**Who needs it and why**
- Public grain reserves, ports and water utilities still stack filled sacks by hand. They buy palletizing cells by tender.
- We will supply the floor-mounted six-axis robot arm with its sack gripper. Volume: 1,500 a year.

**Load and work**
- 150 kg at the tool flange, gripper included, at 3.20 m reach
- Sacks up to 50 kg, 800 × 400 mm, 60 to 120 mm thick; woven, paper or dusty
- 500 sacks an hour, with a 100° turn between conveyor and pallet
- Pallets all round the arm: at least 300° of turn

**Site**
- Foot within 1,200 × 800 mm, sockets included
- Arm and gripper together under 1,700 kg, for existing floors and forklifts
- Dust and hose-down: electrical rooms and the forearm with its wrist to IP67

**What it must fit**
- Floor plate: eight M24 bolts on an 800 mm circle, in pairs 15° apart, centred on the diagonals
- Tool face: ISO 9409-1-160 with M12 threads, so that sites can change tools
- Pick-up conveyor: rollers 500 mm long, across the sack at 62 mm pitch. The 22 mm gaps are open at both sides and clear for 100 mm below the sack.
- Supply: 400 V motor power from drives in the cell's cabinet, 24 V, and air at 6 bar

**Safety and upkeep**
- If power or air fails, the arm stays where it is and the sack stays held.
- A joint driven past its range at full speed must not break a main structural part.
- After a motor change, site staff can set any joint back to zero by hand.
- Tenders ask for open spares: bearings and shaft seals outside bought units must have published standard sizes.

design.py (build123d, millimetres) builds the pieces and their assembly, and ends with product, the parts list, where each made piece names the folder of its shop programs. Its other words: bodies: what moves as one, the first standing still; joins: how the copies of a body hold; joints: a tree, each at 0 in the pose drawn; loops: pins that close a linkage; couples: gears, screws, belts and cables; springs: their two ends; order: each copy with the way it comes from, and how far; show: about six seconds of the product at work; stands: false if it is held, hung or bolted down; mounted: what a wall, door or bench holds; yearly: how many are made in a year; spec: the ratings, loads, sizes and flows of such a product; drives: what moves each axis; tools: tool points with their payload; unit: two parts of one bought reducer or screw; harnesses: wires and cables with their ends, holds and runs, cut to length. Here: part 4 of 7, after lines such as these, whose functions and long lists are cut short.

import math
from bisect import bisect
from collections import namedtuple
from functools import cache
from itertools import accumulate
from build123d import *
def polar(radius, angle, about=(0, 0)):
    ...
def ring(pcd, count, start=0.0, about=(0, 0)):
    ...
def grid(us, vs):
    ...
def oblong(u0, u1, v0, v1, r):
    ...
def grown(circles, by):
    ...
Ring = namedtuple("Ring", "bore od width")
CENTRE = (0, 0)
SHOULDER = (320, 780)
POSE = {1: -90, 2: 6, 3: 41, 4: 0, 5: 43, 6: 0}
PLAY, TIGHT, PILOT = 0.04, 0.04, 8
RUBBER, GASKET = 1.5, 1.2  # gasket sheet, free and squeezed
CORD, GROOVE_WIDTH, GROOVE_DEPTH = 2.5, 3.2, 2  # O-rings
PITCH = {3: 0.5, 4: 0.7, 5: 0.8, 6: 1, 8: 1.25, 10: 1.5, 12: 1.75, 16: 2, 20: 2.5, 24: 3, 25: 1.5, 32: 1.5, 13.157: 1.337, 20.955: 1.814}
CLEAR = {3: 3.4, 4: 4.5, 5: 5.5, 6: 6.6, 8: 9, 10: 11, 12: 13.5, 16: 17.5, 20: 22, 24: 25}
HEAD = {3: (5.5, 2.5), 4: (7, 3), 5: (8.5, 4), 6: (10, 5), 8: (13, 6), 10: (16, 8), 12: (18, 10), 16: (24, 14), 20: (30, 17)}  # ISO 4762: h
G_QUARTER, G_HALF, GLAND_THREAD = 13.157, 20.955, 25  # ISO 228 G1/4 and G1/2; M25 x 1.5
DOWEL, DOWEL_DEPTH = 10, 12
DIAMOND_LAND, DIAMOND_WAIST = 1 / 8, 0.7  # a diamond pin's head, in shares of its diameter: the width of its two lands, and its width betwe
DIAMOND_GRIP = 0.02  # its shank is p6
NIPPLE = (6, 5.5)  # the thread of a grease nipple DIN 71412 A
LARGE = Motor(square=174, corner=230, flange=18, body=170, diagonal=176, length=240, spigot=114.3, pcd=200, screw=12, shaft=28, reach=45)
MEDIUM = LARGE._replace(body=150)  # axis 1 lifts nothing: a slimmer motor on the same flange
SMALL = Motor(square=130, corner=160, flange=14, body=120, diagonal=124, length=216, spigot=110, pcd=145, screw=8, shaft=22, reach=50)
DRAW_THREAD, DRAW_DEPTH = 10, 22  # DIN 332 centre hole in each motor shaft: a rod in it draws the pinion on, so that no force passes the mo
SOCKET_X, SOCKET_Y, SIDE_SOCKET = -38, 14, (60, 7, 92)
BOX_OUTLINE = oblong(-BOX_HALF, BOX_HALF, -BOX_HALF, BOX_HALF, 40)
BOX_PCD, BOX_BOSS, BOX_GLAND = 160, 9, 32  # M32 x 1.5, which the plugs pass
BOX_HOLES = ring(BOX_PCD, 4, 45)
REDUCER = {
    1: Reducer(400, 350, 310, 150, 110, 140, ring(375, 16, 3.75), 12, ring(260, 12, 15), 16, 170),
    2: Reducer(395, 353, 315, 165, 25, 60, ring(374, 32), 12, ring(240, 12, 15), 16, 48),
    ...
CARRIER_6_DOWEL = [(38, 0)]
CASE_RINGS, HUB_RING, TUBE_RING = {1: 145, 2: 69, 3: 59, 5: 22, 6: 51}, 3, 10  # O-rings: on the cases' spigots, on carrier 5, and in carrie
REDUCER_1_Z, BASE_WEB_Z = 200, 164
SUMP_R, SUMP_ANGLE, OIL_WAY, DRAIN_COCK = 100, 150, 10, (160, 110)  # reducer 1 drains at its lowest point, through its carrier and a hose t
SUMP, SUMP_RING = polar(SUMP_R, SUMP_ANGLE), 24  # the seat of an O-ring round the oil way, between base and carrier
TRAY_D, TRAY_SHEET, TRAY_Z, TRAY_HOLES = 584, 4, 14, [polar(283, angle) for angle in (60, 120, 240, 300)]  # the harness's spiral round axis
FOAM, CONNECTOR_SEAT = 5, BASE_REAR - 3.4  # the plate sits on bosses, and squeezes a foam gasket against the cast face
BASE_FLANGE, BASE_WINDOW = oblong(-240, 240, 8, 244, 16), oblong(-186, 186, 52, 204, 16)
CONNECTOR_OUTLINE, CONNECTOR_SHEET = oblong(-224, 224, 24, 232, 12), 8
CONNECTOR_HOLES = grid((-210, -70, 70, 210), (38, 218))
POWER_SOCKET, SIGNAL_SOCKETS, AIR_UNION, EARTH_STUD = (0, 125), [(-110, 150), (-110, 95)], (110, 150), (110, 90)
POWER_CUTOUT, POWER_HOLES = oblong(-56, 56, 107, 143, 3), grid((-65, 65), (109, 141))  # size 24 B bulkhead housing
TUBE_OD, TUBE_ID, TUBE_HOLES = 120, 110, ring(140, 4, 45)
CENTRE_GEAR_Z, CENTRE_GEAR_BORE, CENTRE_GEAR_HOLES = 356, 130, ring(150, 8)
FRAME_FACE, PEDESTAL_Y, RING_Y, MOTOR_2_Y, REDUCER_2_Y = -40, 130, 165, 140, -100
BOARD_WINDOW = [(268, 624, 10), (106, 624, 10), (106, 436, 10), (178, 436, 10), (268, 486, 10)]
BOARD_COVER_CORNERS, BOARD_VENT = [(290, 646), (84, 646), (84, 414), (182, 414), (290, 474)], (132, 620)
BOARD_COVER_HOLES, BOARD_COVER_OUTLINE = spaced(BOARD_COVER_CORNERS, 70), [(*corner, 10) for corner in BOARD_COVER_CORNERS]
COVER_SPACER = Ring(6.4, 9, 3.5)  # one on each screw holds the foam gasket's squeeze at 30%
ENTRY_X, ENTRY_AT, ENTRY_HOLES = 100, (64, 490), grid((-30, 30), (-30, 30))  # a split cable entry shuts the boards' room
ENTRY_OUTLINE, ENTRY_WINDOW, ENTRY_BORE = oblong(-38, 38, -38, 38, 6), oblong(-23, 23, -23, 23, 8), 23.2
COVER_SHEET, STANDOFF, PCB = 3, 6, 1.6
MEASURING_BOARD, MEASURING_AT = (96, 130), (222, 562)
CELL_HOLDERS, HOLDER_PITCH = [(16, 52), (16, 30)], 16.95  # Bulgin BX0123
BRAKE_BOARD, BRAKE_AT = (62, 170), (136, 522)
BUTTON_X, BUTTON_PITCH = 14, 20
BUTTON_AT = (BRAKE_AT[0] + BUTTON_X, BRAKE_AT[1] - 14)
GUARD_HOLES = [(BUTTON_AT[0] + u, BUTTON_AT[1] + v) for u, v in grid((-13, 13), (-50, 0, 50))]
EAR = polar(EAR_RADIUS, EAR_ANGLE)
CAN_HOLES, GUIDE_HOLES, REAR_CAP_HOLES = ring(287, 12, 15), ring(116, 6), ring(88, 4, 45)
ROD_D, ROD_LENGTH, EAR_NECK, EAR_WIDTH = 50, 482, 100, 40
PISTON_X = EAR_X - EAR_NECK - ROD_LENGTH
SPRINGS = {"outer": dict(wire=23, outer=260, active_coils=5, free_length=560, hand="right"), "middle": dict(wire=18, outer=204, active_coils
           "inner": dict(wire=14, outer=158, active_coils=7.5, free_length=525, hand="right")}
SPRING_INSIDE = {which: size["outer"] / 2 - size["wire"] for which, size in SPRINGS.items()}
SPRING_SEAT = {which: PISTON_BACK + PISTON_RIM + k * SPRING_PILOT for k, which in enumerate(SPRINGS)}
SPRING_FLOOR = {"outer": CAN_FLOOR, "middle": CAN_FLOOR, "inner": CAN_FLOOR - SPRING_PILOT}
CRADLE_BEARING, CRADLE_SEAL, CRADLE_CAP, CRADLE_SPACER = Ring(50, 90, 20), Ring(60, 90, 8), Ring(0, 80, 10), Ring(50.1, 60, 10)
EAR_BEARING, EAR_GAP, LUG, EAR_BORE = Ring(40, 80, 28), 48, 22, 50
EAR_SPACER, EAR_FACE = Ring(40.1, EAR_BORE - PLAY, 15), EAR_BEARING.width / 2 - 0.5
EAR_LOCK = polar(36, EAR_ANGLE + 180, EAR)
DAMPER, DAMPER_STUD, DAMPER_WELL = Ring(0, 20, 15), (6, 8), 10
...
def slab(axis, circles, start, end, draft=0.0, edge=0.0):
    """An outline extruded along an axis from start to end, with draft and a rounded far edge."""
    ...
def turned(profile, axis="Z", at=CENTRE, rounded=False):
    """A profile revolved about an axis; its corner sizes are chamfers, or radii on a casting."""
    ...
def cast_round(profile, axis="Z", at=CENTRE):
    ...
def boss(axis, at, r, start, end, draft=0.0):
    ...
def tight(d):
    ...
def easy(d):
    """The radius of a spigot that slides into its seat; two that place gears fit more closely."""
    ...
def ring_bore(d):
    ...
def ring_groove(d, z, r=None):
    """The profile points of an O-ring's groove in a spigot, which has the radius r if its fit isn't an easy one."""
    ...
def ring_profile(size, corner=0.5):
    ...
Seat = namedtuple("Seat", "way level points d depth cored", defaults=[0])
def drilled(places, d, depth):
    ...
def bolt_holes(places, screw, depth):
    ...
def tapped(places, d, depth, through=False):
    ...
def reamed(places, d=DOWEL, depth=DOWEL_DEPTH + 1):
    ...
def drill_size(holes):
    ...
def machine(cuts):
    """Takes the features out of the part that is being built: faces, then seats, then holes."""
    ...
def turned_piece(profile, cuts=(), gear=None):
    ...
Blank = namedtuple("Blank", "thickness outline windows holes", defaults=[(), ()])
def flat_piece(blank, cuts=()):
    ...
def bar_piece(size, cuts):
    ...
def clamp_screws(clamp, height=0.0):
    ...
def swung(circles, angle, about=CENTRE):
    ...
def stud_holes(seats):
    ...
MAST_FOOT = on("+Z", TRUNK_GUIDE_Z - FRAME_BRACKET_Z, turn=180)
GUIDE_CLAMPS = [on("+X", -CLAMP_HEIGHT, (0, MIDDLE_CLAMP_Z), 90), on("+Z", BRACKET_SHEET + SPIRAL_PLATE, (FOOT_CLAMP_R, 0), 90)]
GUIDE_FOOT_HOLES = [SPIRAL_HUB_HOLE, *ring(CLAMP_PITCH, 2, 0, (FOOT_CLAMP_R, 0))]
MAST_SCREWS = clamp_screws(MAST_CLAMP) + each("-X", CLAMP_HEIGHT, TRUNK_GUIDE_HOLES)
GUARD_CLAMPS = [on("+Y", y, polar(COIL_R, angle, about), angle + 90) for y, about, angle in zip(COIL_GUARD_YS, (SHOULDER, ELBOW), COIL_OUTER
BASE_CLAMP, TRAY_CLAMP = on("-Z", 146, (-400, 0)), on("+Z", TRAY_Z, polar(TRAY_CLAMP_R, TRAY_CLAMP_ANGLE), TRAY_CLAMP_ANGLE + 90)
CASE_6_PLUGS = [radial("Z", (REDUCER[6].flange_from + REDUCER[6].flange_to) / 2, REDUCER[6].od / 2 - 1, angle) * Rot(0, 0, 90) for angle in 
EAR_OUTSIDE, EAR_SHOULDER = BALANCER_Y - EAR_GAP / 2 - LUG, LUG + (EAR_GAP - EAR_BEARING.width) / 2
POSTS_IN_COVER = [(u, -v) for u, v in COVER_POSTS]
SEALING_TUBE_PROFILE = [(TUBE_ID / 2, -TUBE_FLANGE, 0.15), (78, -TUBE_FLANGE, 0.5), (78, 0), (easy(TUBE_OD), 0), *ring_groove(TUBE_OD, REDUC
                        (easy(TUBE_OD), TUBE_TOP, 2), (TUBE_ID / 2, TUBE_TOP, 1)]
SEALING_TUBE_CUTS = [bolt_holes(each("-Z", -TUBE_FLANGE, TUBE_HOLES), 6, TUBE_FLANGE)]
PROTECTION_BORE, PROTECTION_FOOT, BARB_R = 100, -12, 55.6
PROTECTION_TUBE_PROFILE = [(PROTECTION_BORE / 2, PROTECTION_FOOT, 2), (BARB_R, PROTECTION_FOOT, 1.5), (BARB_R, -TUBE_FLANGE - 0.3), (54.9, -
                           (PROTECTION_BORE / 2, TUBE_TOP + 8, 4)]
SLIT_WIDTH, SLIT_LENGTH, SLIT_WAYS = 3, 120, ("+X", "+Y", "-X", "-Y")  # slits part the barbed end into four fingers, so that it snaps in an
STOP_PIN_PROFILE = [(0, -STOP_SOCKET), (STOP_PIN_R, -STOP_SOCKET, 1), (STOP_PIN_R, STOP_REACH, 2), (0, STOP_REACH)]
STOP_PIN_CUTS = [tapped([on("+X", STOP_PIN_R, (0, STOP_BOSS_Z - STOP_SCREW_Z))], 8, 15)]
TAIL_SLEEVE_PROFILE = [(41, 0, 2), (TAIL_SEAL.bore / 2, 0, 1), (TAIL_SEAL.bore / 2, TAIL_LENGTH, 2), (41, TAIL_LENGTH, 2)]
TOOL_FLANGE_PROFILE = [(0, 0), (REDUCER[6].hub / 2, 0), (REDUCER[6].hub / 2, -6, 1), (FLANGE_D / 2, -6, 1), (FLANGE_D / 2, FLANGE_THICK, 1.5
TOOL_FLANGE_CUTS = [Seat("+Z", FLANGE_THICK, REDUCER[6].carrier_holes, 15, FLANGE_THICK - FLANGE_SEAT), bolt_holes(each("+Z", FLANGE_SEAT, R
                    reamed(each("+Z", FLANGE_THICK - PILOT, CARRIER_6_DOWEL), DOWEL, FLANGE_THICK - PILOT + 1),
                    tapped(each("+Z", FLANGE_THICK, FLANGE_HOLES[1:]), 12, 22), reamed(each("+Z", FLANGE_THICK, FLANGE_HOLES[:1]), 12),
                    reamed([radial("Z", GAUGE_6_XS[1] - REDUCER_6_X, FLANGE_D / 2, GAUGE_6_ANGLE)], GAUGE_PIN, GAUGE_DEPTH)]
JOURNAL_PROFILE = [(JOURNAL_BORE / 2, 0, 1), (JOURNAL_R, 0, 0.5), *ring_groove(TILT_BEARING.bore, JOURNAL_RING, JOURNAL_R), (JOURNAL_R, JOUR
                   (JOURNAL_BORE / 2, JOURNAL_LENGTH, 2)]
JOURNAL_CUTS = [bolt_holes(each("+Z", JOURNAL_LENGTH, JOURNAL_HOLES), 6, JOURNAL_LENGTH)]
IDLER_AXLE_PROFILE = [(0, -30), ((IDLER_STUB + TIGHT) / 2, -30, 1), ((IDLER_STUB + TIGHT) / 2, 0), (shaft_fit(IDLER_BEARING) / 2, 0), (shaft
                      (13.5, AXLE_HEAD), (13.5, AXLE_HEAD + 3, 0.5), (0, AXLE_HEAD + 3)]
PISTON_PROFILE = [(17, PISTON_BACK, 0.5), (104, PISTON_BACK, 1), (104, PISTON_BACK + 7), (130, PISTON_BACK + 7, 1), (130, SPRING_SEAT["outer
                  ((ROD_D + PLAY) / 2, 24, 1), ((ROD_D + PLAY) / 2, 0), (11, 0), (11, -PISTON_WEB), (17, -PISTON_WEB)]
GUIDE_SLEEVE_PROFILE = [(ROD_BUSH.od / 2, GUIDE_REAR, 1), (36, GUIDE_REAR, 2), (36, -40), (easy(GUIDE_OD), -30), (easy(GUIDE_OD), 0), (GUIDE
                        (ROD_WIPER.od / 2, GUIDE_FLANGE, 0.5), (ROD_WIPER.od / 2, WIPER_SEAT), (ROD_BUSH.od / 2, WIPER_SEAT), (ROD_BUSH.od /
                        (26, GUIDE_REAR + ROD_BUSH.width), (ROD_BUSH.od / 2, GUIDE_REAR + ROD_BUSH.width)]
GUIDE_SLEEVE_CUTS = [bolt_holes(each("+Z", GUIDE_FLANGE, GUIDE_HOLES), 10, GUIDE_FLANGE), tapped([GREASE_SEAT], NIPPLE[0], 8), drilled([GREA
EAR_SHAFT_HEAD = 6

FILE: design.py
EAR_SHAFT_PROFILE = [(0, -EAR_GAP - 2 * LUG), (easy(EAR_BEARING.bore), -EAR_GAP - 2 * LUG, 2), (easy(EAR_BEARING.bore), -EAR_SHOULDER), (easy(EAR_BORE), -EAR_SHOULDER, 0.5), (easy(EAR_BORE), 0),
                     (45, 0), (45, EAR_SHAFT_HEAD, 1), (0, EAR_SHAFT_HEAD)]
EAR_SHAFT_CUTS = [bolt_holes([on("+Z", EAR_SHAFT_HEAD, (math.dist(EAR, EAR_LOCK), 0))], 8, EAR_SHAFT_HEAD)]
PARKING_PIN_PROFILE = [(0, 0), (15, 0, 0.5), (15, 42), (29, 42, 1), (29, 52, 1), (12, 52), (12, 105, 5), (0, 105)]
PARKING_PIN_CUTS = [tapped([on("-Z", 0)], 10, 18)]
BEARING_SHIM_PROFILE = ring_profile(BEARING_SHIM)


def make_sealing_tube():
    return turned_piece(SEALING_TUBE_PROFILE, SEALING_TUBE_CUTS)


def make_protection_tube():
    with BuildPart() as part:
        add(turned_piece(PROTECTION_TUBE_PROFILE))
        with BuildSketch(*[on(way, 0, (0, PROTECTION_FOOT)) for way in SLIT_WAYS]):
            SlotOverall(2 * SLIT_LENGTH, SLIT_WIDTH, rotation=90)
        extrude(amount=BARB_R + 1, mode=Mode.SUBTRACT)
    return part.part


def make_stop_pin():
    return turned_piece(STOP_PIN_PROFILE, STOP_PIN_CUTS)


def make_tail_sleeve():
    return turned_piece(TAIL_SLEEVE_PROFILE)


def make_tool_flange():
    return turned_piece(TOOL_FLANGE_PROFILE, TOOL_FLANGE_CUTS)


def make_journal():
    return turned_piece(JOURNAL_PROFILE, JOURNAL_CUTS)


def make_idler_axle():
    return turned_piece(IDLER_AXLE_PROFILE)


def make_idler_spacer():
    return turned_piece(ring_profile(IDLER_SPACER))


def make_piston():
    return turned_piece(PISTON_PROFILE)


def make_guide_sleeve():
    return turned_piece(GUIDE_SLEEVE_PROFILE, GUIDE_SLEEVE_CUTS)


def make_ear_shaft():
    return turned_piece(EAR_SHAFT_PROFILE, EAR_SHAFT_CUTS)


def make_ear_spacer():
    return turned_piece(ring_profile(EAR_SPACER))


def make_cradle_spacer():
    return turned_piece(ring_profile(CRADLE_SPACER))


def make_bearing_shim():
    return turned_piece(BEARING_SHIM_PROFILE)


def crush_block_profile(axis):
    r, top, head, well = CRUSH_BLOCK[axis].od / 2, CRUSH_BLOCK[axis].width, CRUSH_HEAD.od / 2, CRUSH_HEAD.bore / 2
    return [(0, 0), (r, 0, 0.5), (r, top - CRUSH_HEAD.width), (head, top - CRUSH_HEAD.width + head - r), (head, top, 0.5), (well, top, 0.5), (well, top - DAMPER_WELL), (0, top - DAMPER_WELL)]


def crush_block_cuts(axis):
    return [stud_holes([on("-Z", 0)]), tapped([on("+Z", CRUSH_BLOCK[axis].width - DAMPER_WELL)], DAMPER_STUD[0], DAMPER_STUD[1] + 2)]


def make_crush_block(axis):
    return turned_piece(crush_block_profile(axis), crush_block_cuts(axis))


def make_parking_pin():
    return turned_piece(PARKING_PIN_PROFILE, PARKING_PIN_CUTS)


PULL_ROD_CUTS = [tapped([on("-Z", 0)], 20, 40), tapped([on("+Z", ROD_LENGTH)], 24, 35)]


def make_pull_rod():
    with BuildPart() as part:
        with BuildSketch():
            Circle(ROD_D / 2)
        extrude(amount=ROD_LENGTH)
        machine(PULL_ROD_CUTS)
    return part.part


def spring_length(which):
    return SPRING_FLOOR[which] - PISTON_X - SPRING_SEAT[which]


def coil_spring(which):
    with BuildPart() as part:
        with BuildSketch():
            Circle(SPRINGS[which]["outer"] / 2)
            Circle(SPRING_INSIDE[which], mode=Mode.SUBTRACT)
        extrude(amount=spring_length(which))
    return part.part


def make_outer_spring():
    return coil_spring("outer")


def make_middle_spring():
    return coil_spring("middle")


def make_inner_spring():
    return coil_spring("inner")


# ---------------------------------------------------------------- Plates, covers, gaskets and boards

def board_holes(size, at=CENTRE):
    return grid((at[0] - size[0] / 2 + 5, at[0] + size[0] / 2 - 5), (at[1] - size[1] / 2 + 5, at[1], at[1] + size[1] / 2 - 5))


STANDOFFS = board_holes(MEASURING_BOARD, MEASURING_AT) + board_holes(BRAKE_BOARD, BRAKE_AT)
BUTTONS = [(BUTTON_AT[0], BUTTON_AT[1] + (2.5 - k) * BUTTON_PITCH) for k in range(6)]

CONNECTOR_PLATE = Blank(CONNECTOR_SHEET, CONNECTOR_OUTLINE, [POWER_CUTOUT])
CONNECTOR_PLATE_CUTS = [bolt_holes(each("-Z", 0, CONNECTOR_HOLES), 6, CONNECTOR_SHEET),
                        *[tapped(each("-Z", 0, points), d, CONNECTOR_SHEET, True) for d, points in ((4, POWER_HOLES), (GLAND_THREAD, SIGNAL_SOCKETS), (G_QUARTER, [AIR_UNION, DRAIN_COCK]), (6, [EARTH_STUD]))]]
CONNECTOR_GASKET = Blank(FOAM, CONNECTOR_OUTLINE, [BASE_WINDOW], [(14.5, CONNECTOR_HOLES)])
BOARD_COVER = Blank(COVER_SHEET, BOARD_COVER_OUTLINE, [], [(CLEAR[6], BOARD_COVER_HOLES), (4.2, STANDOFFS), (14, BUTTONS)])
BOARD_COVER_CUTS = [tapped(each("-Z", 0, GUARD_HOLES), 3, COVER_SHEET, True), tapped([on("-Z", 0, BOARD_VENT)], G_QUARTER, COVER_SHEET, True)]
BOARD_GASKET = Blank(FOAM, BOARD_COVER_OUTLINE, [BOARD_WINDOW], [(COVER_SPACER.od - 0.3, BOARD_COVER_HOLES)])  # closed-cell EPDM; its holes grip the spacers
BUTTON_GUARD = Blank(RUBBER, swung(oblong(-18, 18, -68, 68, 5), 0, BUTTON_AT), [], [(CLEAR[3], GUARD_HOLES)])
GUARD_FRAME = Blank(1.5, BUTTON_GUARD.outline, [swung(oblong(-8, 8, -58, 58, 5), 0, BUTTON_AT)], BUTTON_GUARD.holes)
BOX_GASKET = Blank(RUBBER, BOX_OUTLINE, [oblong(-66, 66, -66, 66, 54)], [(BOX_BOSS + 0.5, BOX_HOLES)])
WRIST_GASKET = Blank(RUBBER, WRIST_COVER, [[(-160, 96, 20), *WRIST_ROOM[1:], (-160, -96, 20)]], [(CLEAR[6], WRIST_COVER_HOLES + POSTS_IN_COVER), (200, [CENTRE])])
GEAR_GASKET = Blank(RUBBER, WRIST_COVER, [WRIST_ROOM], [(CLEAR[6], WRIST_COVER_HOLES)])
CABLE_TRAY = Blank(TRAY_SHEET, TRAY_D, [], [(CLEAR[6], TRAY_HOLES), (20, [CENTRE])])  # it drains round its edge and through its middle
CABLE_TRAY_CUTS = [tapped(clamp_screws(Pos(0, 0, TRAY_SHEET - TRAY_Z) * TRAY_CLAMP), 5, TRAY_SHEET, True)]
SPIRAL_HUB = Blank(SPIRAL_PLATE, SPIRAL_HUB_OUTLINE, [oblong(TRUNK_GUIDE.start - 0.5, TRUNK_GUIDE.start + 3 * BRACKET_SHEET, -TRUNK_GUIDE.half - 0.5, TRUNK_GUIDE.half + 0.5, 0.5)])
SPIRAL_CAM = SPIRAL_HUB._replace(outline=[*SPIRAL_HUB_OUTLINE, SPIRAL_CAM_NOSE])
SPIRAL_HUB_CUTS, SPIRAL_CAM_CUTS = ([bolt_holes(each("+Z", SPIRAL_PLATE, points), 5, SPIRAL_PLATE)] for points in ([SPIRAL_HUB_HOLE], GUIDE_FOOT_HOLES))
SHOULDER_GUARD = Blank(COIL_GUARD_SHEET, [*[(*at, 22) for at in SHOULDER_GUARD_HOLES], (*SHOULDER, COIL_GUARD_R)], [], [(CLEAR[8], SHOULDER_GUARD_HOLES)])
ELBOW_GUARD = Blank(COIL_GUARD_SHEET, [(*GUARD_POST_AT, 30), (*ELBOW, COIL_GUARD_R)], [], [(CLEAR[8], ELBOW_GUARD_HOLES)])
SHOULDER_GUARD_CUTS, ELBOW_GUARD_CUTS = ([tapped(clamp_screws(on("-Y", y).inverse() * clamp), 6, COIL_GUARD_SHEET, True)] for y, clamp in zip(COIL_GUARD_YS, GUARD_CLAMPS))
GUARD_POST_CUTS = [bolt_holes(each("+Z", GUARD_POST[2] / 2, GUARD_POST_HOLES) + each("-Z", -GUARD_POST[2] / 2, GUARD_POST_HOLES), 8, GUARD_POST[2] / 2)]
HATCH_COVER = Blank(COVER_SHEET, HATCH_OUTLINE, [], [(CLEAR[6], HATCH_HOLES)])

GUARD_FOOT = Blank(GUARD_FOOT_SHEET, GUARD_FOOT_OUTLINE, [], [(CLEAR[8], GUARD_FOOT_HOLES)])
TUBE_COVER_BLANK = Blank(COVER_SHEET, TUBE_COVER, [], [(CLEAR[5], TUBE_COVER_HOLES)])
TUBE_GASKET = Blank(RUBBER, TUBE_COVER, [TUBE_WINDOW], TUBE_COVER_BLANK.holes)
CABLE_ENTRY = Blank(17, ENTRY_OUTLINE, [], [(CLEAR[5], ENTRY_HOLES), (ENTRY_BORE, [CENTRE])])
REAR_CAP = Blank(COVER_SHEET, 108, [], [(CLEAR[6], REAR_CAP_HOLES)])
ZERO_PLATE = Blank(2, oblong(-22, 22, -10, 10, 2), [], [(CLEAR[4], ZERO_HOLES)])


def make_connector_plate():
    return flat_piece(CONNECTOR_PLATE, CONNECTOR_PLATE_CUTS)


def make_connector_gasket():
    return flat_piece(CONNECTOR_GASKET)


def make_board_cover():
    return flat_piece(BOARD_COVER, BOARD_COVER_CUTS)


def make_board_gasket():
    return flat_piece(BOARD_GASKET)


def make_button_guard():
    return flat_piece(BUTTON_GUARD)


def make_guard_frame():
    return flat_piece(GUARD_FRAME)


def make_box_gasket():
    return flat_piece(BOX_GASKET)


def make_wrist_gasket():
    return flat_piece(WRIST_GASKET)


def make_gear_gasket():
    return flat_piece(GEAR_GASKET)


def make_spiral_cam():
    return flat_piece(SPIRAL_CAM, SPIRAL_CAM_CUTS)


def make_spiral_hub():
    return flat_piece(SPIRAL_HUB, SPIRAL_HUB_CUTS)


def make_cable_tray():
    return flat_piece(CABLE_TRAY, CABLE_TRAY_CUTS)


def make_shoulder_guard():
    return flat_piece(SHOULDER_GUARD, SHOULDER_GUARD_CUTS)


def make_elbow_guard():
    return flat_piece(ELBOW_GUARD, ELBOW_GUARD_CUTS)


def make_guard_post():
    return bar_piece(GUARD_POST, GUARD_POST_CUTS)


def make_hatch_cover():
    return flat_piece(HATCH_COVER)


def make_tube_cover():
    return flat_piece(TUBE_COVER_BLANK)


def make_tube_gasket():
    return flat_piece(TUBE_GASKET)


def make_rear_cap():
    return flat_piece(REAR_CAP)


def make_zero_plate():
    with BuildPart() as part:
        add(flat_piece(ZERO_PLATE))
        with BuildSketch(Plane.XY.offset(ZERO_PLATE.thickness)):
            Rectangle(*TICK[:2])
        extrude(amount=-TICK[2], mode=Mode.SUBTRACT)
    return part.part


TRUNK_BRACKET_CUTS = [tapped([place * Pos(0, 0, -BRACKET_SHEET) for place in MAST_SCREWS], 5, BRACKET_SHEET, True)]
TRUNK_GUIDE_CUTS = [bolt_holes([MAST_FOOT.inverse() * place for place in MAST_SCREWS], 5, BRACKET_SHEET), tapped(each("+Z", BRACKET_SHEET, GUIDE_FOOT_HOLES) + clamp_screws(GUIDE_CLAMPS[0]), 5, BRACKET_SHEET, True)]
CABLE_CARRIER_CUTS = [drilled([on("-X", 0, (0, CARRIER_TIE - 9))], 6, CABLE_CARRIER.sheet + 1)]  # for the cable tie


def angle_bracket(size, cuts):
    t, x, top = size.sheet, size.start, size.top
    with BuildPart() as part:
        with BuildSketch(Plane.XZ) as side:
            Polygon((x, 0), (size.end, 0), (size.end, t), (x + t, t), (x + t, top), (x, top), align=None)
            fillet(side.vertices().sort_by_distance((x + t, t, 0))[0], t)
            fillet(side.vertices().sort_by_distance((x, 0, 0))[0], 2 * t)
        extrude(amount=size.half, both=True)
        machine([bolt_holes(each("+Z", t, size.holes), 6, t), *cuts])
    return part.part


def make_trunk_bracket():
    return angle_bracket(TRUNK_BRACKET, TRUNK_BRACKET_CUTS)


def make_trunk_guide():
    return angle_bracket(TRUNK_GUIDE, TRUNK_GUIDE_CUTS)


def make_cable_carrier():
    return angle_bracket(CABLE_CARRIER, CABLE_CARRIER_CUTS)


def make_cable_guard():
    t, root = GUARD_SHEET, 3 * GUARD_SHEET
    with BuildPart() as part:
        with BuildSketch(Plane.XZ) as fold:
            Polygon((0, 0), (root, 0), (root, t), (t, t), (t, root), (0, root), align=None)
            fillet(fold.vertices().sort_by_distance((t, t, 0))[0], t)
            fillet(fold.vertices().sort_by_distance((0, 0, 0))[0], 2 * t)
        extrude(amount=GUARD_LENGTH)
        with BuildSketch():
            Polygon((root, 0), (root, -GUARD_LENGTH), *[(off, -along) for along, off in GUARD_BLADE[::-1]], align=None)
        extrude(amount=t)
        with BuildSketch(Plane.YZ):
            Polygon((-GUARD_LENGTH, root), (0, root), *[(-along, off) for along, off in GUARD_LIP], align=None)
        extrude(amount=t)
    return part.part


def make_guard_strut():
    with BuildPart() as part:
        with BuildSketch(Plane.XY.offset(-STRUT)):
            RectangleRounded(STRUT, STRUT, 2 * STRUT_WALL)
            RectangleRounded(STRUT - 2 * STRUT_WALL, STRUT - 2 * STRUT_WALL, STRUT_WALL, mode=Mode.SUBTRACT)
        extrude(amount=STRUT_LENGTH + 2 * STRUT)
        for z, keep in ((0, Keep.TOP), (STRUT_LENGTH, Keep.BOTTOM)):
            split(bisect_by=Plane((0, 0, z), z_dir=spot("Y", 0, polar(1, 90 + STRUT_SKEW))), keep=keep)
    return part.part


def make_guard_foot():
    return flat_piece(GUARD_FOOT)


def bare_board(size, holes=()):
    with BuildPart() as part:
        with BuildSketch():
            Rectangle(*size)
            with Locations(*board_holes(size), *holes):
                Circle(1.6, mode=Mode.SUBTRACT)
        extrude(amount=PCB)
    return part.part


def make_measuring_board():
    return bare_board(MEASURING_BOARD, [hole for at in CELL_HOLDERS for hole in ring(HOLDER_PITCH, 2, about=at)])


def make_brake_board():
    return bare_board(BRAKE_BOARD)


# ---------------------------------------------------------------- Gripper

HALF_BEAM, HALF_FORK, END_HUB_X = BEAM / 2, FORK_HUB / 2, (FORK_LENGTH - END_HUB_LENGTH) / 2
LONG_BEAM, CROSS_BEAM = (BEAM_LENGTH, BEAM, BEAM), (BEAM, 2 * BEAM_Y - BEAM, BEAM)
END_HUB, MIDDLE_HUB, RAIL_SIZE = (END_HUB_LENGTH, FORK_HUB, FORK_HUB), (MIDDLE_HUB_LENGTH, FORK_HUB, FORK_HUB), (RAIL_LENGTH, RAIL, RAIL)
BLOCK_Z = BEAM_UNDER - BLOCK[2] / 2
BLOCK_SCREW_XS = [side * (BLOCK_X + x) for side in (1, -1) for x in BLOCK_BOLTS]
CYLINDER_FOOT_HOLES, CYLINDER_FOOT_Z, PARKING_Y = grid((-10, 10), CYLINDER_PIVOT[:1]), BEAM_UNDER - CYLINDER_FOOT[2] / 2, 165
UPRIGHT_TOPS, UPRIGHT_RAILS = [at for x in (-UPRIGHT_X, 0, UPRIGHT_X) for at in ring(UPRIGHT_PITCH, 2, about=(x, 0))], grid((-UPRIGHT_FOOT_X, 0, UPRIGHT_FOOT_X), [RAIL_Z])
UPRIGHT_FEET = grid((-UPRIGHT_FOOT_X, 0, UPRIGHT_FOOT_X), (TINE_BAR_Z - 15, TINE_BAR_Z + 15))
UPRIGHT_HOLES = UPRIGHT_TOPS + UPRIGHT_RAILS + UPRIGHT_FEET
LEVER_HOLES, PIN_IN_BEAM = grid([CYLINDER_X], (-9, 9)), 20
TINE_XS = [(k - (TINE_COUNT - 1) / 2) * TINE_PITCH for k in range(TINE_COUNT)]

CHEEK_TOPS, END_BUFFER = grid((-28, -2), [BLOCK[2] / 2 + HALF_BEAM]), on("+X", BLOCK[0] / 2, (0, 18))
LONG_BEAM_CUTS = [tapped(each("+Z", HALF_BEAM, [(x, 0) for x, y in TOP_HOLES if y > 0]), 10, 24), bolt_holes(each("+Y", HALF_BEAM, grid(CROSS_X, [0])), 10, BEAM),
                  bolt_holes(each("+Z", HALF_BEAM, grid(BLOCK_SCREW_XS, [0])), 8, BEAM), tapped(each("+Y", HALF_BEAM, [(side * (BLOCK_X + x), 0) for side in (1, -1) for x, _ in CHEEK_TOPS]), 8, 15)]
CROSS_BEAM_CUTS = [tapped([on("+Y", CROSS_BEAM[1] / 2), on("-Y", -CROSS_BEAM[1] / 2)], 10, 24), bolt_holes(each("+Z", HALF_BEAM, CYLINDER_FOOT_HOLES), 8, BEAM), bolt_holes([on("+Z", HALF_BEAM, (0, PARKING_Y))], 10, BEAM)]
CYLINDER_FOOT_CUTS = [tapped(each("+Z", CYLINDER_FOOT[2] / 2, [(x, FOOT_SETBACK) for x, _ in CYLINDER_FOOT_HOLES]), 8, 18),
                      reamed([on("+X", HALF_BEAM, (FOOT_SETBACK, CYLINDER_PIVOT[1] - CYLINDER_FOOT_Z))], CLEVIS_PIN, BEAM + 1)]
BLOCK_AXIS, BLOCK_BORE, BLOCK_END = (0, FORK_Z - BLOCK_Z), 40, 10
BEARING_BLOCK_CUTS = [reamed([on("-X", -BLOCK[0] / 2, BLOCK_AXIS)], PIVOT_BUSH.od, BLOCK_BORE), tapped(each("+Z", BLOCK[2] / 2, grid(BLOCK_BOLTS, [0])), 8, 23),
                      tapped([*each("+Y", BLOCK[1] / 2, BLOCK_EYES), *each("-Y", -BLOCK[1] / 2, BLOCK_EYES)], 8, 14), tapped([END_BUFFER], BUFFER_STUD[0], BUFFER_STUD[1] + 3),
                      drilled([on("-X", BLOCK_BORE - BLOCK[0] / 2, BLOCK_AXIS)], OIL_WAY, BLOCK[0] - BLOCK_BORE - BLOCK_END), tapped([on("+X", BLOCK[0] / 2, BLOCK_AXIS)], NIPPLE[0], BLOCK_END, True)]
FORK_BEAM_CUTS = [reamed([on("+X", FORK_LENGTH / 2), on("-X", -FORK_LENGTH / 2)], PIVOT_PIN[0], PIN_IN_BEAM + 1), tapped(each("+Y", FORK_BEAM / 2, UPRIGHT_TOPS), 8, 17),
                  bolt_holes(each("+Z", FORK_BEAM / 2, LEVER_HOLES), 8, FORK_BEAM)]
HUB_BORE, HUB_HOLLOW, HUB_WALL = FORK_BEAM + 0.1, FORK_BEAM - 2, HALF_FORK - FORK_BEAM / 2
END_HUB_CUTS = [*[Seat(way, side * END_HUB_LENGTH / 2, [CENTRE], HUB_BORE, END_HUB_LENGTH / 2 + 1, HUB_HOLLOW) for way, side in (("+X", 1), ("-X", -1))],
                bolt_holes(each("+Y", HALF_FORK, [(x - END_HUB_X, z) for x, z in UPRIGHT_TOPS[-2:]]), 8, HUB_WALL), bolt_holes(each("+Z", HALF_FORK, [(x - END_HUB_X, y) for x, y in LEVER_HOLES]), 8, FORK_HUB)]
MIDDLE_HUB_CUTS = [Seat("+X", MIDDLE_HUB_LENGTH / 2, [CENTRE], HUB_BORE, MIDDLE_HUB_LENGTH + 1, HUB_HOLLOW), bolt_holes(each("+Y", HALF_FORK, UPRIGHT_TOPS[2:4]), 8, HUB_WALL)]
CHEEK_PLATE = Blank(CHEEK_SHEET, [(-56, 70, 8), (-56, -44, 8), (30, -44, 8), (64, -14, 8), (64, 26, 8), (30, 44, -10), (12, 70, 8)], [[(-36, -24, 9), (12, -24, 9)]], [(CLEAR[8], BLOCK_EYES + CHEEK_TOPS)])
STOP_LEG_BUFFER = (10, FORK_Z + RAIL_Z - BLOCK_Z)
STOP_LEG = Blank(CHEEK_SHEET, [(*BLOCK_EYES[1], 16), (*BLOCK_EYES[0], 16), (*STOP_LEG_BUFFER, 24)], [], [(CLEAR[8], BLOCK_EYES)])
STOP_LEG_CUTS = [tapped([on("+Z", CHEEK_SHEET, STOP_LEG_BUFFER)], BUFFER_STUD[0], CHEEK_SHEET, True)]
RAIL_CUTS = [tapped(each("+Y", RAIL / 2, [(x, 0) for x, _ in UPRIGHT_RAILS]), 8, RAIL, True)]
TOP_PLATE_BLANK = Blank(TOP_PLATE, TOP_OUTLINE, HOSE_WINDOWS)
TOP_PLATE_CUTS = [bolt_holes(each("+Z", TOP_PLATE, points), screw, TOP_PLATE) for screw, points in ((12, FLANGE_HOLES[::2]), (10, TOP_HOLES), (8, PRESS_MOUNT))] + [
    tapped(each("+Z", TOP_PLATE, VALVE_HOLES + REGULATOR_HOLES), 6, TOP_PLATE, True), Seat("+Z", TOP_PLATE, [CENTRE], ADAPTER_SPIGOT, 7), reamed(each("+Z", TOP_PLATE, ADAPTER_DOWEL), 12, TOP_PLATE + 1)]
END_UPRIGHT = Blank(UPRIGHT_SHEET, [(UPRIGHT_X, -2, 22), (UPRIGHT_X, -82, 22), (UPRIGHT_FOOT_X - 40, -135, -20), (UPRIGHT_FOOT_X, -236, 20), (UPRIGHT_FOOT_X, -90, 20), (UPRIGHT_X + 42, -50, -20)])
END_UPRIGHT_CUTS = [bolt_holes(each("+Z", UPRIGHT_SHEET, [p for p in UPRIGHT_HOLES if p[0] > UPRIGHT_PITCH]), 8, UPRIGHT_SHEET)]
MIDDLE_UPRIGHT = Blank(UPRIGHT_SHEET, oblong(-22, 22, -256, 16, 6))
MIDDLE_UPRIGHT_CUTS = [bolt_holes(each("+Z", UPRIGHT_SHEET, [p for p in UPRIGHT_HOLES if abs(p[0]) < UPRIGHT_PITCH]), 8, UPRIGHT_SHEET)]
TINE_BAR_BLANK = Blank(TINE_BAR[2], oblong(-TINE_BAR[0] / 2, TINE_BAR[0] / 2, TINE_BAR_Z - TINE_BAR[1] / 2, TINE_BAR_Z + TINE_BAR[1] / 2, 3))
TINE_BAR_CUTS = [tapped(each("+Z", TINE_BAR[2], UPRIGHT_FEET), 8, TINE_BAR[2], True)]
FORK_LEVER = Blank(LEVER_SHEET, [(18, -HALF_FORK - 4, 4), (-18, -HALF_FORK - 4, 4), (-36, -46, -12), (*polar(LEVER_RADIUS, LEVER_ANGLE), 16), (14, -56, 8)])
FORK_LEVER_CUTS = [tapped(each("+Y", -HALF_FORK, [(y, LEVER_SHEET / 2) for _, y in LEVER_HOLES]), 8, 18), reamed([on("+Z", LEVER_SHEET, polar(LEVER_RADIUS, LEVER_ANGLE))], CLEVIS_PIN, LEVER_SHEET + 1)]


SWIVEL_CLAMP = on("-X", SWIVEL_TAB_X, (SPOUT[1], SPOUT_Z), 90 - LOOP_LEAN)
SWIVEL_ARM_CUTS = [tapped([place * Pos(0, 0, -BRACKET_SHEET) * Rot(180, 0, 0) for place in clamp_screws(SWIVEL_CLAMP)], 5, BRACKET_SHEET, True)]


def make_swivel_arm():
    t, root = BRACKET_SHEET, SWIVEL_TAB_X - 3 * BRACKET_SHEET
    with BuildPart() as part:
        with BuildSketch(Plane.XZ.offset(-SPOUT[1])) as side:
            Polygon((root, 0), (SWIVEL_TAB_X + t, 0), (SWIVEL_TAB_X + t, SWIVEL_TAB), (SWIVEL_TAB_X, SWIVEL_TAB), (SWIVEL_TAB_X, t), (root, t), align=None)
            fillet(side.vertices().sort_by_distance((SWIVEL_TAB_X, t, 0))[0], t)
            fillet(side.vertices().sort_by_distance((SWIVEL_TAB_X + t, 0, 0))[0], 2 * t)
        extrude(amount=SWIVEL_TAB_HALF, both=True)
        with BuildSketch():
            Polygon((root, SPOUT[1] - SWIVEL_TAB_HALF), (root, SPOUT[1] + SWIVEL_TAB_HALF), *SWIVEL_ARM_EDGE, align=None)
        extrude(amount=t)
        machine([bolt_holes(each("+Z", t, SWIVEL_ARM_HOLES), 6, t), *SWIVEL_ARM_CUTS])
    return part.part


def make_swivel_stay():  # its foot lies under two screws of reducer 6
    t, length, (inner, reach, half) = STAY_SHEET, STAY_Z - STAY_END, STAY_FOOT
    with BuildPart() as part:
        with BuildSketch(Plane.XZ) as side:
            Polygon((reach, 0), (STAY_R + t, 0), (STAY_R + t, length), (STAY_R, length), (STAY_R, t), (reach, t), align=None)
            fillet(side.vertices().sort_by_distance((STAY_R, t, 0))[0], t)
            fillet(side.vertices().sort_by_distance((STAY_R + t, 0, 0))[0], 2 * t)
        extrude(amount=STAY_HALF, both=True)
        with BuildSketch():
            Rectangle(reach, 2 * half, align=(Align.MIN, Align.CENTER))
            Circle(inner, mode=Mode.SUBTRACT)
        extrude(amount=t)
        machine([bolt_holes(each("+Z", t, STAY_HOLES), 8, t), bolt_holes(each("+X", STAY_R + t, [(0, STAY_Z - z) for z in STAY_SCREW_ZS]), 6, t)])
    return part.part


def make_long_beam():
    return bar_piece(LONG_BEAM, LONG_BEAM_CUTS)


def make_cross_beam():
    return bar_piece(CROSS_BEAM, CROSS_BEAM_CUTS)


def make_bearing_block():
    bore = BEARING_BLOCK_CUTS[0]
    return bar_piece(BLOCK, [*BEARING_BLOCK_CUTS, drilled(bore.places, drill_size(bore), BLOCK_BORE + 0.5)])  # the grease way opens into the point of the bore


def make_cylinder_foot():
    return bar_piece(CYLINDER_FOOT, CYLINDER_FOOT_CUTS)


def make_fork_beam():
    with BuildPart() as part:
        with BuildSketch(Plane.YZ):
            Circle(FORK_BEAM / 2)
        extrude(amount=FORK_LENGTH / 2, both=True)
        machine(FORK_BEAM_CUTS)
    return part.part


def make_end_hub():
    return bar_piece(END_HUB, END_HUB_CUTS)


def make_middle_hub():
    return bar_piece(MIDDLE_HUB, MIDDLE_HUB_CUTS)


def make_cheek_plate():
    return flat_piece(CHEEK_PLATE)


def make_stop_leg():
    return flat_piece(STOP_LEG, STOP_LEG_CUTS)


def make_rail():
    return bar_piece(RAIL_SIZE, RAIL_CUTS)


def make_top_plate():
    return flat_piece(TOP_PLATE_BLANK, TOP_PLATE_CUTS)


def make_end_upright():
    return flat_piece(END_UPRIGHT, END_UPRIGHT_CUTS)


def make_middle_upright():
    return flat_piece(MIDDLE_UPRIGHT, MIDDLE_UPRIGHT_CUTS)


def make_tine_bar():
    return flat_piece(TINE_BAR_BLANK, TINE_BAR_CUTS)


def make_fork_lever():
    return flat_piece(FORK_LEVER, FORK_LEVER_CUTS)


def make_tine():
    with BuildPart() as part:
        with BuildLine(Plane.YZ):
            FilletPolyline((0, 0), (0, -TINE_LEG - TINE_BEND), (-TINE_BEND - TINE_REACH, -TINE_LEG - TINE_BEND), radius=TINE_BEND)
        with BuildSketch():
            Circle(TINE_D / 2)
        sweep()
    return part.part


PRESS_EYE, PRESS_EYES = 14, [(60 * k, PRESS_PLATE[2] - 22) for k in range(-5, 6)]
DRIVER_HOLE = 20  # a driver reaches the screws that hold the gripper


def make_press_plate():
    length, width, height = PRESS_PLATE
    with BuildPart() as part:
        with BuildSketch(Plane.YZ):
            with Locations((0, height)):
                RectangleRounded(width, 2 * height, 3 * PRESS_SHEET)
                RectangleRounded(width - 2 * PRESS_SHEET, 2 * (height - PRESS_SHEET), 2 * PRESS_SHEET, mode=Mode.SUBTRACT)
                Rectangle(width, height, align=(Align.CENTER, Align.MIN), mode=Mode.SUBTRACT)
        extrude(amount=length / 2, both=True)
        for level, mode in ((PRESS_SHEET, Mode.ADD), (0, Mode.SUBTRACT)):
            add([boss("Z", at, PRESS_DIMPLE.od / 2 + PRESS_DIMPLE.width, level, level + PRESS_DIMPLE.width, 45) for at in PRESS_HOLES], mode=mode)
        with Locations(*PRESS_HOLES):
            Hole(PRESS_DIMPLE.bore / 2)
        with Locations(*FLANGE_HOLES[::2]):
            Hole(DRIVER_HOLE / 2)
        with BuildSketch(Plane.XZ):
            with Locations(*PRESS_EYES):
                Circle(PRESS_EYE / 2)
        extrude(amount=width, both=True, mode=Mode.SUBTRACT)
    return part.part


# ---------------------------------------------------------------- Bought parts

@cache
def cap_screw(d, length):
    head, key = HEAD[d]
    with BuildPart() as part:
        add(turned([(0, -length), (d / 2, -length, min(0.6, 0.12 * d)), (d / 2, 0), (head / 2, 0), (head / 2, d, d / 10), (0, d)]))
        with BuildSketch(Plane.XY.offset(d)):
            RegularPolygon(key / 2, 6, major_radius=False)
        extrude(amount=-0.55 * d, mode=Mode.SUBTRACT)
    return part.part


def button_screw(d, length):  # ISO 7380
    with BuildPart() as part:
        with BuildSketch(Plane.XZ):
            with BuildLine():
                Polyline((0.35 * d, 0.55 * d), (0, 0.55 * d), (0, -length), (d / 2 - 0.6, -length), (d / 2, 0.6 - length), (d / 2, 0), (0.875 * d, 0), (0.875 * d, 0.08 * d))
                RadiusArc((0.35 * d, 0.55 * d), (0.875 * d, 0.08 * d), 1.1 * d)
            make_face()
        revolve(axis=Axis.Z)
        with BuildSketch(Plane.XY.offset(0.55 * d)):
            RegularPolygon(0.3125 * d, 6, major_radius=False)
        extrude(amount=-0.33 * d, mode=Mode.SUBTRACT)
    return part.part


def hexagon_stud(thread, length, flats, height, bore=0.0, dome=0.0):
    """A bolt, plug, union or gland: its thread points down from z = 0, its hexagon and its round nose stand above."""
    with BuildPart() as part:
        with BuildSketch():
            RegularPolygon(flats / 2, 6, major_radius=False)
        extrude(amount=height)
        add(turned([(0, -length), (thread / 2, -length, 0.6), (thread / 2, 0), (0, 0)]))
        if dome:
            add(cast_round([(0, height), (flats / 2 - 1, height), (flats / 2 - 1, height + dome, 2), (0, height + dome)]))
        if bore:
            Hole(bore / 2)
    return part.part


def stud(d, length):
    return turned_piece([(0, -length), (d / 2, -length, 0.6), (d / 2, 0, 0.6), (0, 0)])


def dowel_pin(d, length):
    return turned_piece([(0, 0), (d / 2, 0, d / 10), (d / 2, length, d / 10), (0, length)])


def diamond_pin(d):
    """Its round shank, below z = 0, is pressed in. Its head bears on two lands, and leaves room along x, the line to the other dowel or spigot."""
    with BuildPart() as part:
        with BuildSketch():
            Polygon(*[(side * x * d / 2, side * y) for side in (1, -1) for x, y in ((DIAMOND_LAND, -easy(d)), (DIAMOND_WAIST, 0), (DIAMOND_LAND, easy(d)))], align=None)
        extrude(amount=DOWEL_DEPTH)
        add(turned([(0, 0), (easy(d), 0), (easy(d), DOWEL_DEPTH, d / 10), (0, DOWEL_DEPTH)]), mode=Mode.INTERSECT)
        add(turned([(0, -DOWEL_DEPTH), ((d + DIAMOND_GRIP) / 2, -DOWEL_DEPTH, d / 10), ((d + DIAMOND_GRIP) / 2, 0), (0, 0)]))
    return part.part


def bearing_rings(size, raceway=1.5):
    """The inner ring with its rolling elements, and the outer ring with the raceway that keeps them; the cup of a taper roller bearing lifts off."""
    middle, w = (size.bore + size.od) / 4, size.width
    parting = [(0, 0), *([(0, w / 4), (raceway, w / 4), (raceway, 3 * w / 4), (0, 3 * w / 4)] if raceway else []), (0, w)]
    return [turned_piece([(d / 2, 0, 1), *[(middle + side * 0.025 + r, z + side * math.copysign(0.025, z - w / 2) * (0 < z < w)) for r, z in parting], (d / 2, w, 1)][::-side]) for d, side in ((size.bore, -1), (size.od, 1))]


def shaft_seal(size):
    r0, r1, w = size.bore / 2, size.od / 2, size.width
    return turned_piece([(r0, 0), (r0 + 3, 0), (r0 + 3, w - 3), (r1 - 3, w - 3), (r1 - 3, 0), (r1, 0, 0.8), (r1, w), (r0, w)])


def circlip(size):  # DIN 472, with an eye for the pliers at each end
    eyes = [polar(size.bore / 2 + 0.5, angle) for angle in (-18, 18)]
    with BuildPart() as part:
        with BuildSketch():
            Circle(size.od / 2)
            Circle(size.bore / 2, mode=Mode.SUBTRACT)
            Rectangle(size.od, math.dist(*eyes), align=(Align.MIN, Align.CENTER), mode=Mode.SUBTRACT)
            with Locations(*eyes):
                Circle(2.8)
                Circle(1.25, mode=Mode.SUBTRACT)
        extrude(amount=size.width)
    return part.part


def o_ring(spigot):
    with BuildPart() as part:
        Torus((ring_bore(spigot) + CORD) / 2, CORD / 2)
    return part.part


def threads(places, d, depth):
    return [{"male": False, "d": d, "pitch": PITCH[d], "from": list(p.position), "to": list((p * Pos(0, 0, -depth)).position)} for p in places]


def stud_thread(d, length):
    return [{"male": True, "d": d, "pitch": PITCH[d], "from": [0, 0, 0], "to": [0, 0, -length]}]


def plain_holes(places, d, depth):
    with Locations(*places):
        Cylinder(d / 2, depth, align=(Align.CENTER, Align.CENTER, Align.MAX), mode=Mode.SUBTRACT)

def rotor_profile(motor, gap=0.0):
    """Shaft, magnet drum, brake disc and resolver."""
    r, drum, end = motor.shaft / 2 + gap / 20, motor.body * 0.27 + gap, motor.length
    return [(0, -motor.reach), (r, -motor.reach, 1), (r, 30 - gap), (drum, 30 - gap), (drum, end - 85 + gap), (r, end - 85 + gap), (r, end - 56 - gap), (drum, end - 56 - gap), (drum, end - 50 + gap),
            (r, end - 50 + gap), (r, end - 28 - gap), (19 + gap, end - 28 - gap), (19 + gap, end - 12 + gap), (0, end - 12 + gap)]


def motor_rotor(motor):
    with BuildPart() as part:
        add(turned_piece(rotor_profile(motor)))
        plain_holes([on("-Z", -motor.reach)], DRAW_THREAD, DRAW_DEPTH)
    return part.part


def motor_stator(motor):
    with BuildPart() as part:
        with BuildSketch():
            Rectangle(motor.square, motor.square)
            Circle(motor.corner / 2, mode=Mode.INTERSECT)
            with Locations(*ring(motor.pcd, 4, 45)):
                Circle(CLEAR[motor.screw] / 2, mode=Mode.SUBTRACT)
        extrude(amount=motor.flange)
        for start, end, slimmer in ((motor.flange, 40, 0), (40, motor.length - 70, 16 if motor is MEDIUM else 5), (motor.length - 70, motor.length, 0)):
            with BuildSketch(Plane.XY.offset(start)):
                Rectangle(motor.body - slimmer, motor.body - slimmer)
                Rectangle(motor.diagonal - slimmer, motor.diagonal - slimmer, rotation=45, mode=Mode.INTERSECT)
            extrude(amount=end - start)
        add(turned([(0, -PILOT), (easy(motor.spigot), -PILOT, 0.8), *ring_groove(motor.spigot, -PILOT / 2), (easy(motor.spigot), 0), (0, 0)]))
        if motor is not SMALL:
            with Locations((SOCKET_X - 9, 0, motor.length + 17)):
                Box(18, 60, 34)
        else:
            with Locations((SIDE_SOCKET[0] - 5, 0, SIDE_SOCKET[2])):
                Box(10, 32, 28)
        add(turned(rotor_profile(motor, 1)), mode=Mode.SUBTRACT)
        if motor is not SMALL:
            plain_holes(each("+Z", motor.length, BOX_HOLES), 5, 11)
    return part.part


REDUCER_LID = {1: 4, 2: 6, 3: 6, 5: 3, 6: 16}
INPUT_END = {2: MOTOR_2_Y - REDUCER_2_Y, 3: MOTOR_3_Y - REDUCER_3_Y, 6: REDUCER[6].length}
CARRIER_5_SEAT, CARRIER_THREAD = 55, {16: 30, 8: 20}
CARRIER_BORE = {1: TUBE_OD + 0.2, 5: 26}  # through carrier 5 an anvil backs the input shaft while wheel 5 is pressed on


def reducer_case(axis):
    size, lid = REDUCER[axis], REDUCER[axis].length - REDUCER_LID[axis]
    start, body, neck = 9 if axis > 3 else 12, easy(size.body), size.flange_to + 18
    rear = [(body, neck), (body - 4, neck), (body - 4, size.length, 1)] if neck < size.length else [(body, size.length, 1)]
    groove = ring_groove(size.body, CASE_RINGS[axis]) if axis in CASE_RINGS else []
    front, rear = (groove, rear) if axis == 5 else ([], groove + rear)
    with BuildPart() as part:
        add(turned([(size.hub / 2 + 0.03, start), (body, start, 1), *front, (body, size.flange_from), (size.od / 2, size.flange_from, 1), (size.od / 2, size.flange_to, 1), (body, size.flange_to), *rear,
                    (size.input / 2 + 0.05, size.length), (size.input / 2 + 0.05, lid), (size.hub / 2 + 0.03, lid)]))
        plain_holes(each("+Z", size.flange_to, size.case_holes), CLEAR[size.case_screw], size.flange_to - size.flange_from)
        if axis == 5:
            plain_holes([Rot(0, 0, -POSE[5]) * place for place in each("+Z", size.length, size.carrier_holes)], 17, REDUCER_LID[axis])
        if axis == 6:
            plain_holes([on("+Z", size.length)], SMALL.spigot, PILOT + 1)
            plain_holes(each("+Z", size.length, ring(SMALL.pcd, 4, 45)), SMALL.screw, 14)
            plain_holes([seat * Pos(0, 0, 2) for seat in CASE_6_PLUGS], 22, 2)
            plain_holes(CASE_6_PLUGS, G_QUARTER, 11)
            plain_holes(CASE_6_PLUGS, OIL_WAY, (size.od - size.hub) / 2)
    return part.part


def reducer_carrier(axis):
    size, top = REDUCER[axis], REDUCER[axis].length - REDUCER_LID[axis] - 0.1
    hollow, groove = CARRIER_BORE.get(axis, 0) / 2, ring_groove(size.hub, HUB_RING) if axis == 5 else []
    with BuildPart() as part:
        add(turned([(hollow, 0), (easy(size.hub), 0, 0.6), *groove, (easy(size.hub), top), (size.input / 2 + 0.05, top), (size.input / 2 + 0.05, 20), (hollow, 20)]))
        if axis == 5:
            plain_holes(each("+Z", top, size.carrier_holes), CLEAR[size.carrier_screw], top)
            plain_holes(each("+Z", top, size.carrier_holes), 17, top - CARRIER_5_SEAT)
        else:
            plain_holes(each("-Z", 0, size.carrier_holes), size.carrier_screw, CARRIER_THREAD[size.carrier_screw])
        if axis == 1:
            plain_holes([on("-Z", 0, SUMP)], OIL_WAY, 30)
            plain_holes([radial("Z", 25, size.input / 2 - 1, SUMP_ANGLE) * Rot(180, 0, 0)], OIL_WAY - 2, SUMP_R - size.input / 2)
        if axis == 6:
            plain_holes(each("-Z", 0, CARRIER_6_DOWEL), DOWEL, DOWEL_DEPTH)
    return part.part


SLEEVE_TOP = CENTRE_GEAR_Z - REDUCER_1_Z


def reducer_input(axis):
    r, motor = REDUCER[axis].input / 2, SMALL if axis == 6 else LARGE
    with BuildPart() as part:
        if axis == 1:
            add(turned([(TUBE_OD / 2 + 2, 20.1), (r, 20.1), (r, SLEEVE_TOP), (easy(CENTRE_GEAR_BORE), SLEEVE_TOP), (easy(CENTRE_GEAR_BORE), SLEEVE_TOP + PILOT, 0.8), (TUBE_OD / 2 + 2, SLEEVE_TOP + PILOT)]))
            plain_holes(each("+Z", SLEEVE_TOP, CENTRE_GEAR_HOLES), 8, 19)
        elif axis == 5:
            add(turned([(0, 20.1), (r, 20.1), (r, REDUCER_5_Y - GEARS_5_Y + 16, 1), (0, REDUCER_5_Y - GEARS_5_Y + 16)]))
        else:
            end, floor = INPUT_END[axis] - 10, INPUT_END[axis] - motor.reach
            add(turned([(CLEAR[DRAW_THREAD] / 2, 20.1), (r, 20.1, 1), (r, end, 1), (tight(motor.shaft), end, 1), (tight(motor.shaft), floor), (CLEAR[DRAW_THREAD] / 2, floor)]))
    return part.part


def cable_clamp(bore):
    """Its bow swings open at the slit, and latches over the harness."""
    with BuildPart() as part:
        with BuildSketch(Plane.YZ):
            Rectangle(CLAMP_PITCH + 16, CLAMP_FOOT, align=(Align.CENTER, Align.MIN))
            Rectangle(bore + 10, CLAMP_HEIGHT, align=(Align.CENTER, Align.MIN))
            with Locations((0, CLAMP_HEIGHT)):
                Circle(bore / 2 + 5)
                Circle(bore / 2, mode=Mode.SUBTRACT)
                Rectangle(bore, 0.4, align=(Align.MIN, Align.MAX), mode=Mode.SUBTRACT)
        extrude(amount=CLAMP_WIDTH / 2, both=True)
        plain_holes(clamp_screws(Location(), CLAMP_FOOT), CLEAR[6], CLAMP_FOOT)
    return part.part


def power_socket():
    with BuildPart() as part:
        add(flat_piece(Blank(5, oblong(-71, 71, 103, 147, 4), [], [(CLEAR[4], POWER_HOLES)])).moved(Pos(0, 0, -5)))
        add(slab("Z", grown(POWER_CUTOUT, 2), -5, -29))
        add(slab("Z", grown(POWER_CUTOUT, -1), 0, 12))
        add(slab("Z", grown(POWER_CUTOUT, -1), -14, -29), mode=Mode.SUBTRACT)
    return part.part


BARREL_ENDS, CYLINDER_HALF, CYLINDER_PORTS, CLIP = (32, 253), 37.5, (50, 235), Ring(12, 23, 1.3)  # DIN 6799 clip


def cylinder_barrel():  # ISO 15552, bore 63, stroke 100, with a rear clevis
    with BuildPart() as part:
        add(slab("Y", oblong(-35, 35, -35, 35, 14), *BARREL_ENDS))
        for start, end in ((21, CYLINDER_PORTS[0] + 18), (CYLINDER_PORTS[1] - 18, BARREL_ENDS[1])):
            add(slab("Y", oblong(-CYLINDER_HALF, CYLINDER_HALF, -CYLINDER_HALF, CYLINDER_HALF, 8), start, end))
        for side in (1, -1):
            add(slab("X", [(0, 0, 16), (30, 0, 16)], side * (HALF_BEAM + 0.25), side * REAR_CLEVIS / 2))
        add(boss("X", (CYLINDER_PORTS[0], 0), 15, CYLINDER_HALF, CYLINDER_HALF + 22))  # the lock that catches the piston with the fork shut
        add(turned([(0, 79.6), (31.5, 79.6), (31.5, 204.6), (10.05, 204.6), (10.05, 260), (0, 260)], "Y"), mode=Mode.SUBTRACT)
        add(boss("X", CENTRE, CLEVIS_PIN / 2, -40, 40), mode=Mode.SUBTRACT)
    return part.part


def cylinder_rod():
    half = ROD_CLEVIS / 2
    with BuildPart() as part:
        add(turned([(0, 80), (31.45, 80), (31.45, 105), (10, 105), (10, CYLINDER_LENGTH - 40), (0, CYLINDER_LENGTH - 40)], "Y"))
        add(slab("X", oblong(CYLINDER_LENGTH - 64, CYLINDER_LENGTH + 19, -half, half, 10), -half, half))
        add(slab("X", oblong(CYLINDER_LENGTH - 32, CYLINDER_LENGTH + 25, -20, 20, 1), -half / 2, half / 2), mode=Mode.SUBTRACT)
        add(boss("X", (CYLINDER_LENGTH, 0), CLEVIS_PIN / 2, -20, 20), mode=Mode.SUBTRACT)
    return part.part


def clevis_pin(grip):
    r, low, high = CLEVIS_PIN / 2 - 0.03, grip, grip + CLIP.width + 0.05
    return turned_piece([(0, -3), (10.5, -3, 0.5), (10.5, 0), (r, 0), (r, low), (CLIP.bore / 2, low), (CLIP.bore / 2, high), (r, high), (r, high + 3, 1), (0, high + 3)])


def pin_clip():
    with BuildPart() as part:
        with BuildSketch():
            Circle(CLIP.od / 2)
            Circle(CLIP.bore / 2, mode=Mode.SUBTRACT)
            Rectangle(CLIP.od, 0.85 * CLIP.bore, align=(Align.MIN, Align.CENTER), mode=Mode.SUBTRACT)
        extrude(amount=CLIP.width)
    return part.part


PRESS_HALF, PRESS_BODY_UNDER, PRESS_PISTON, PRESS_PORTS = 29, BEAM_TOP - 148, BEAM_TOP - 134, (BEAM_TOP - 36, BEAM_TOP - 134)
PRESS_YOKE = PRESS_Z + PRESS_DIMPLE.width + PRESS_SHEET
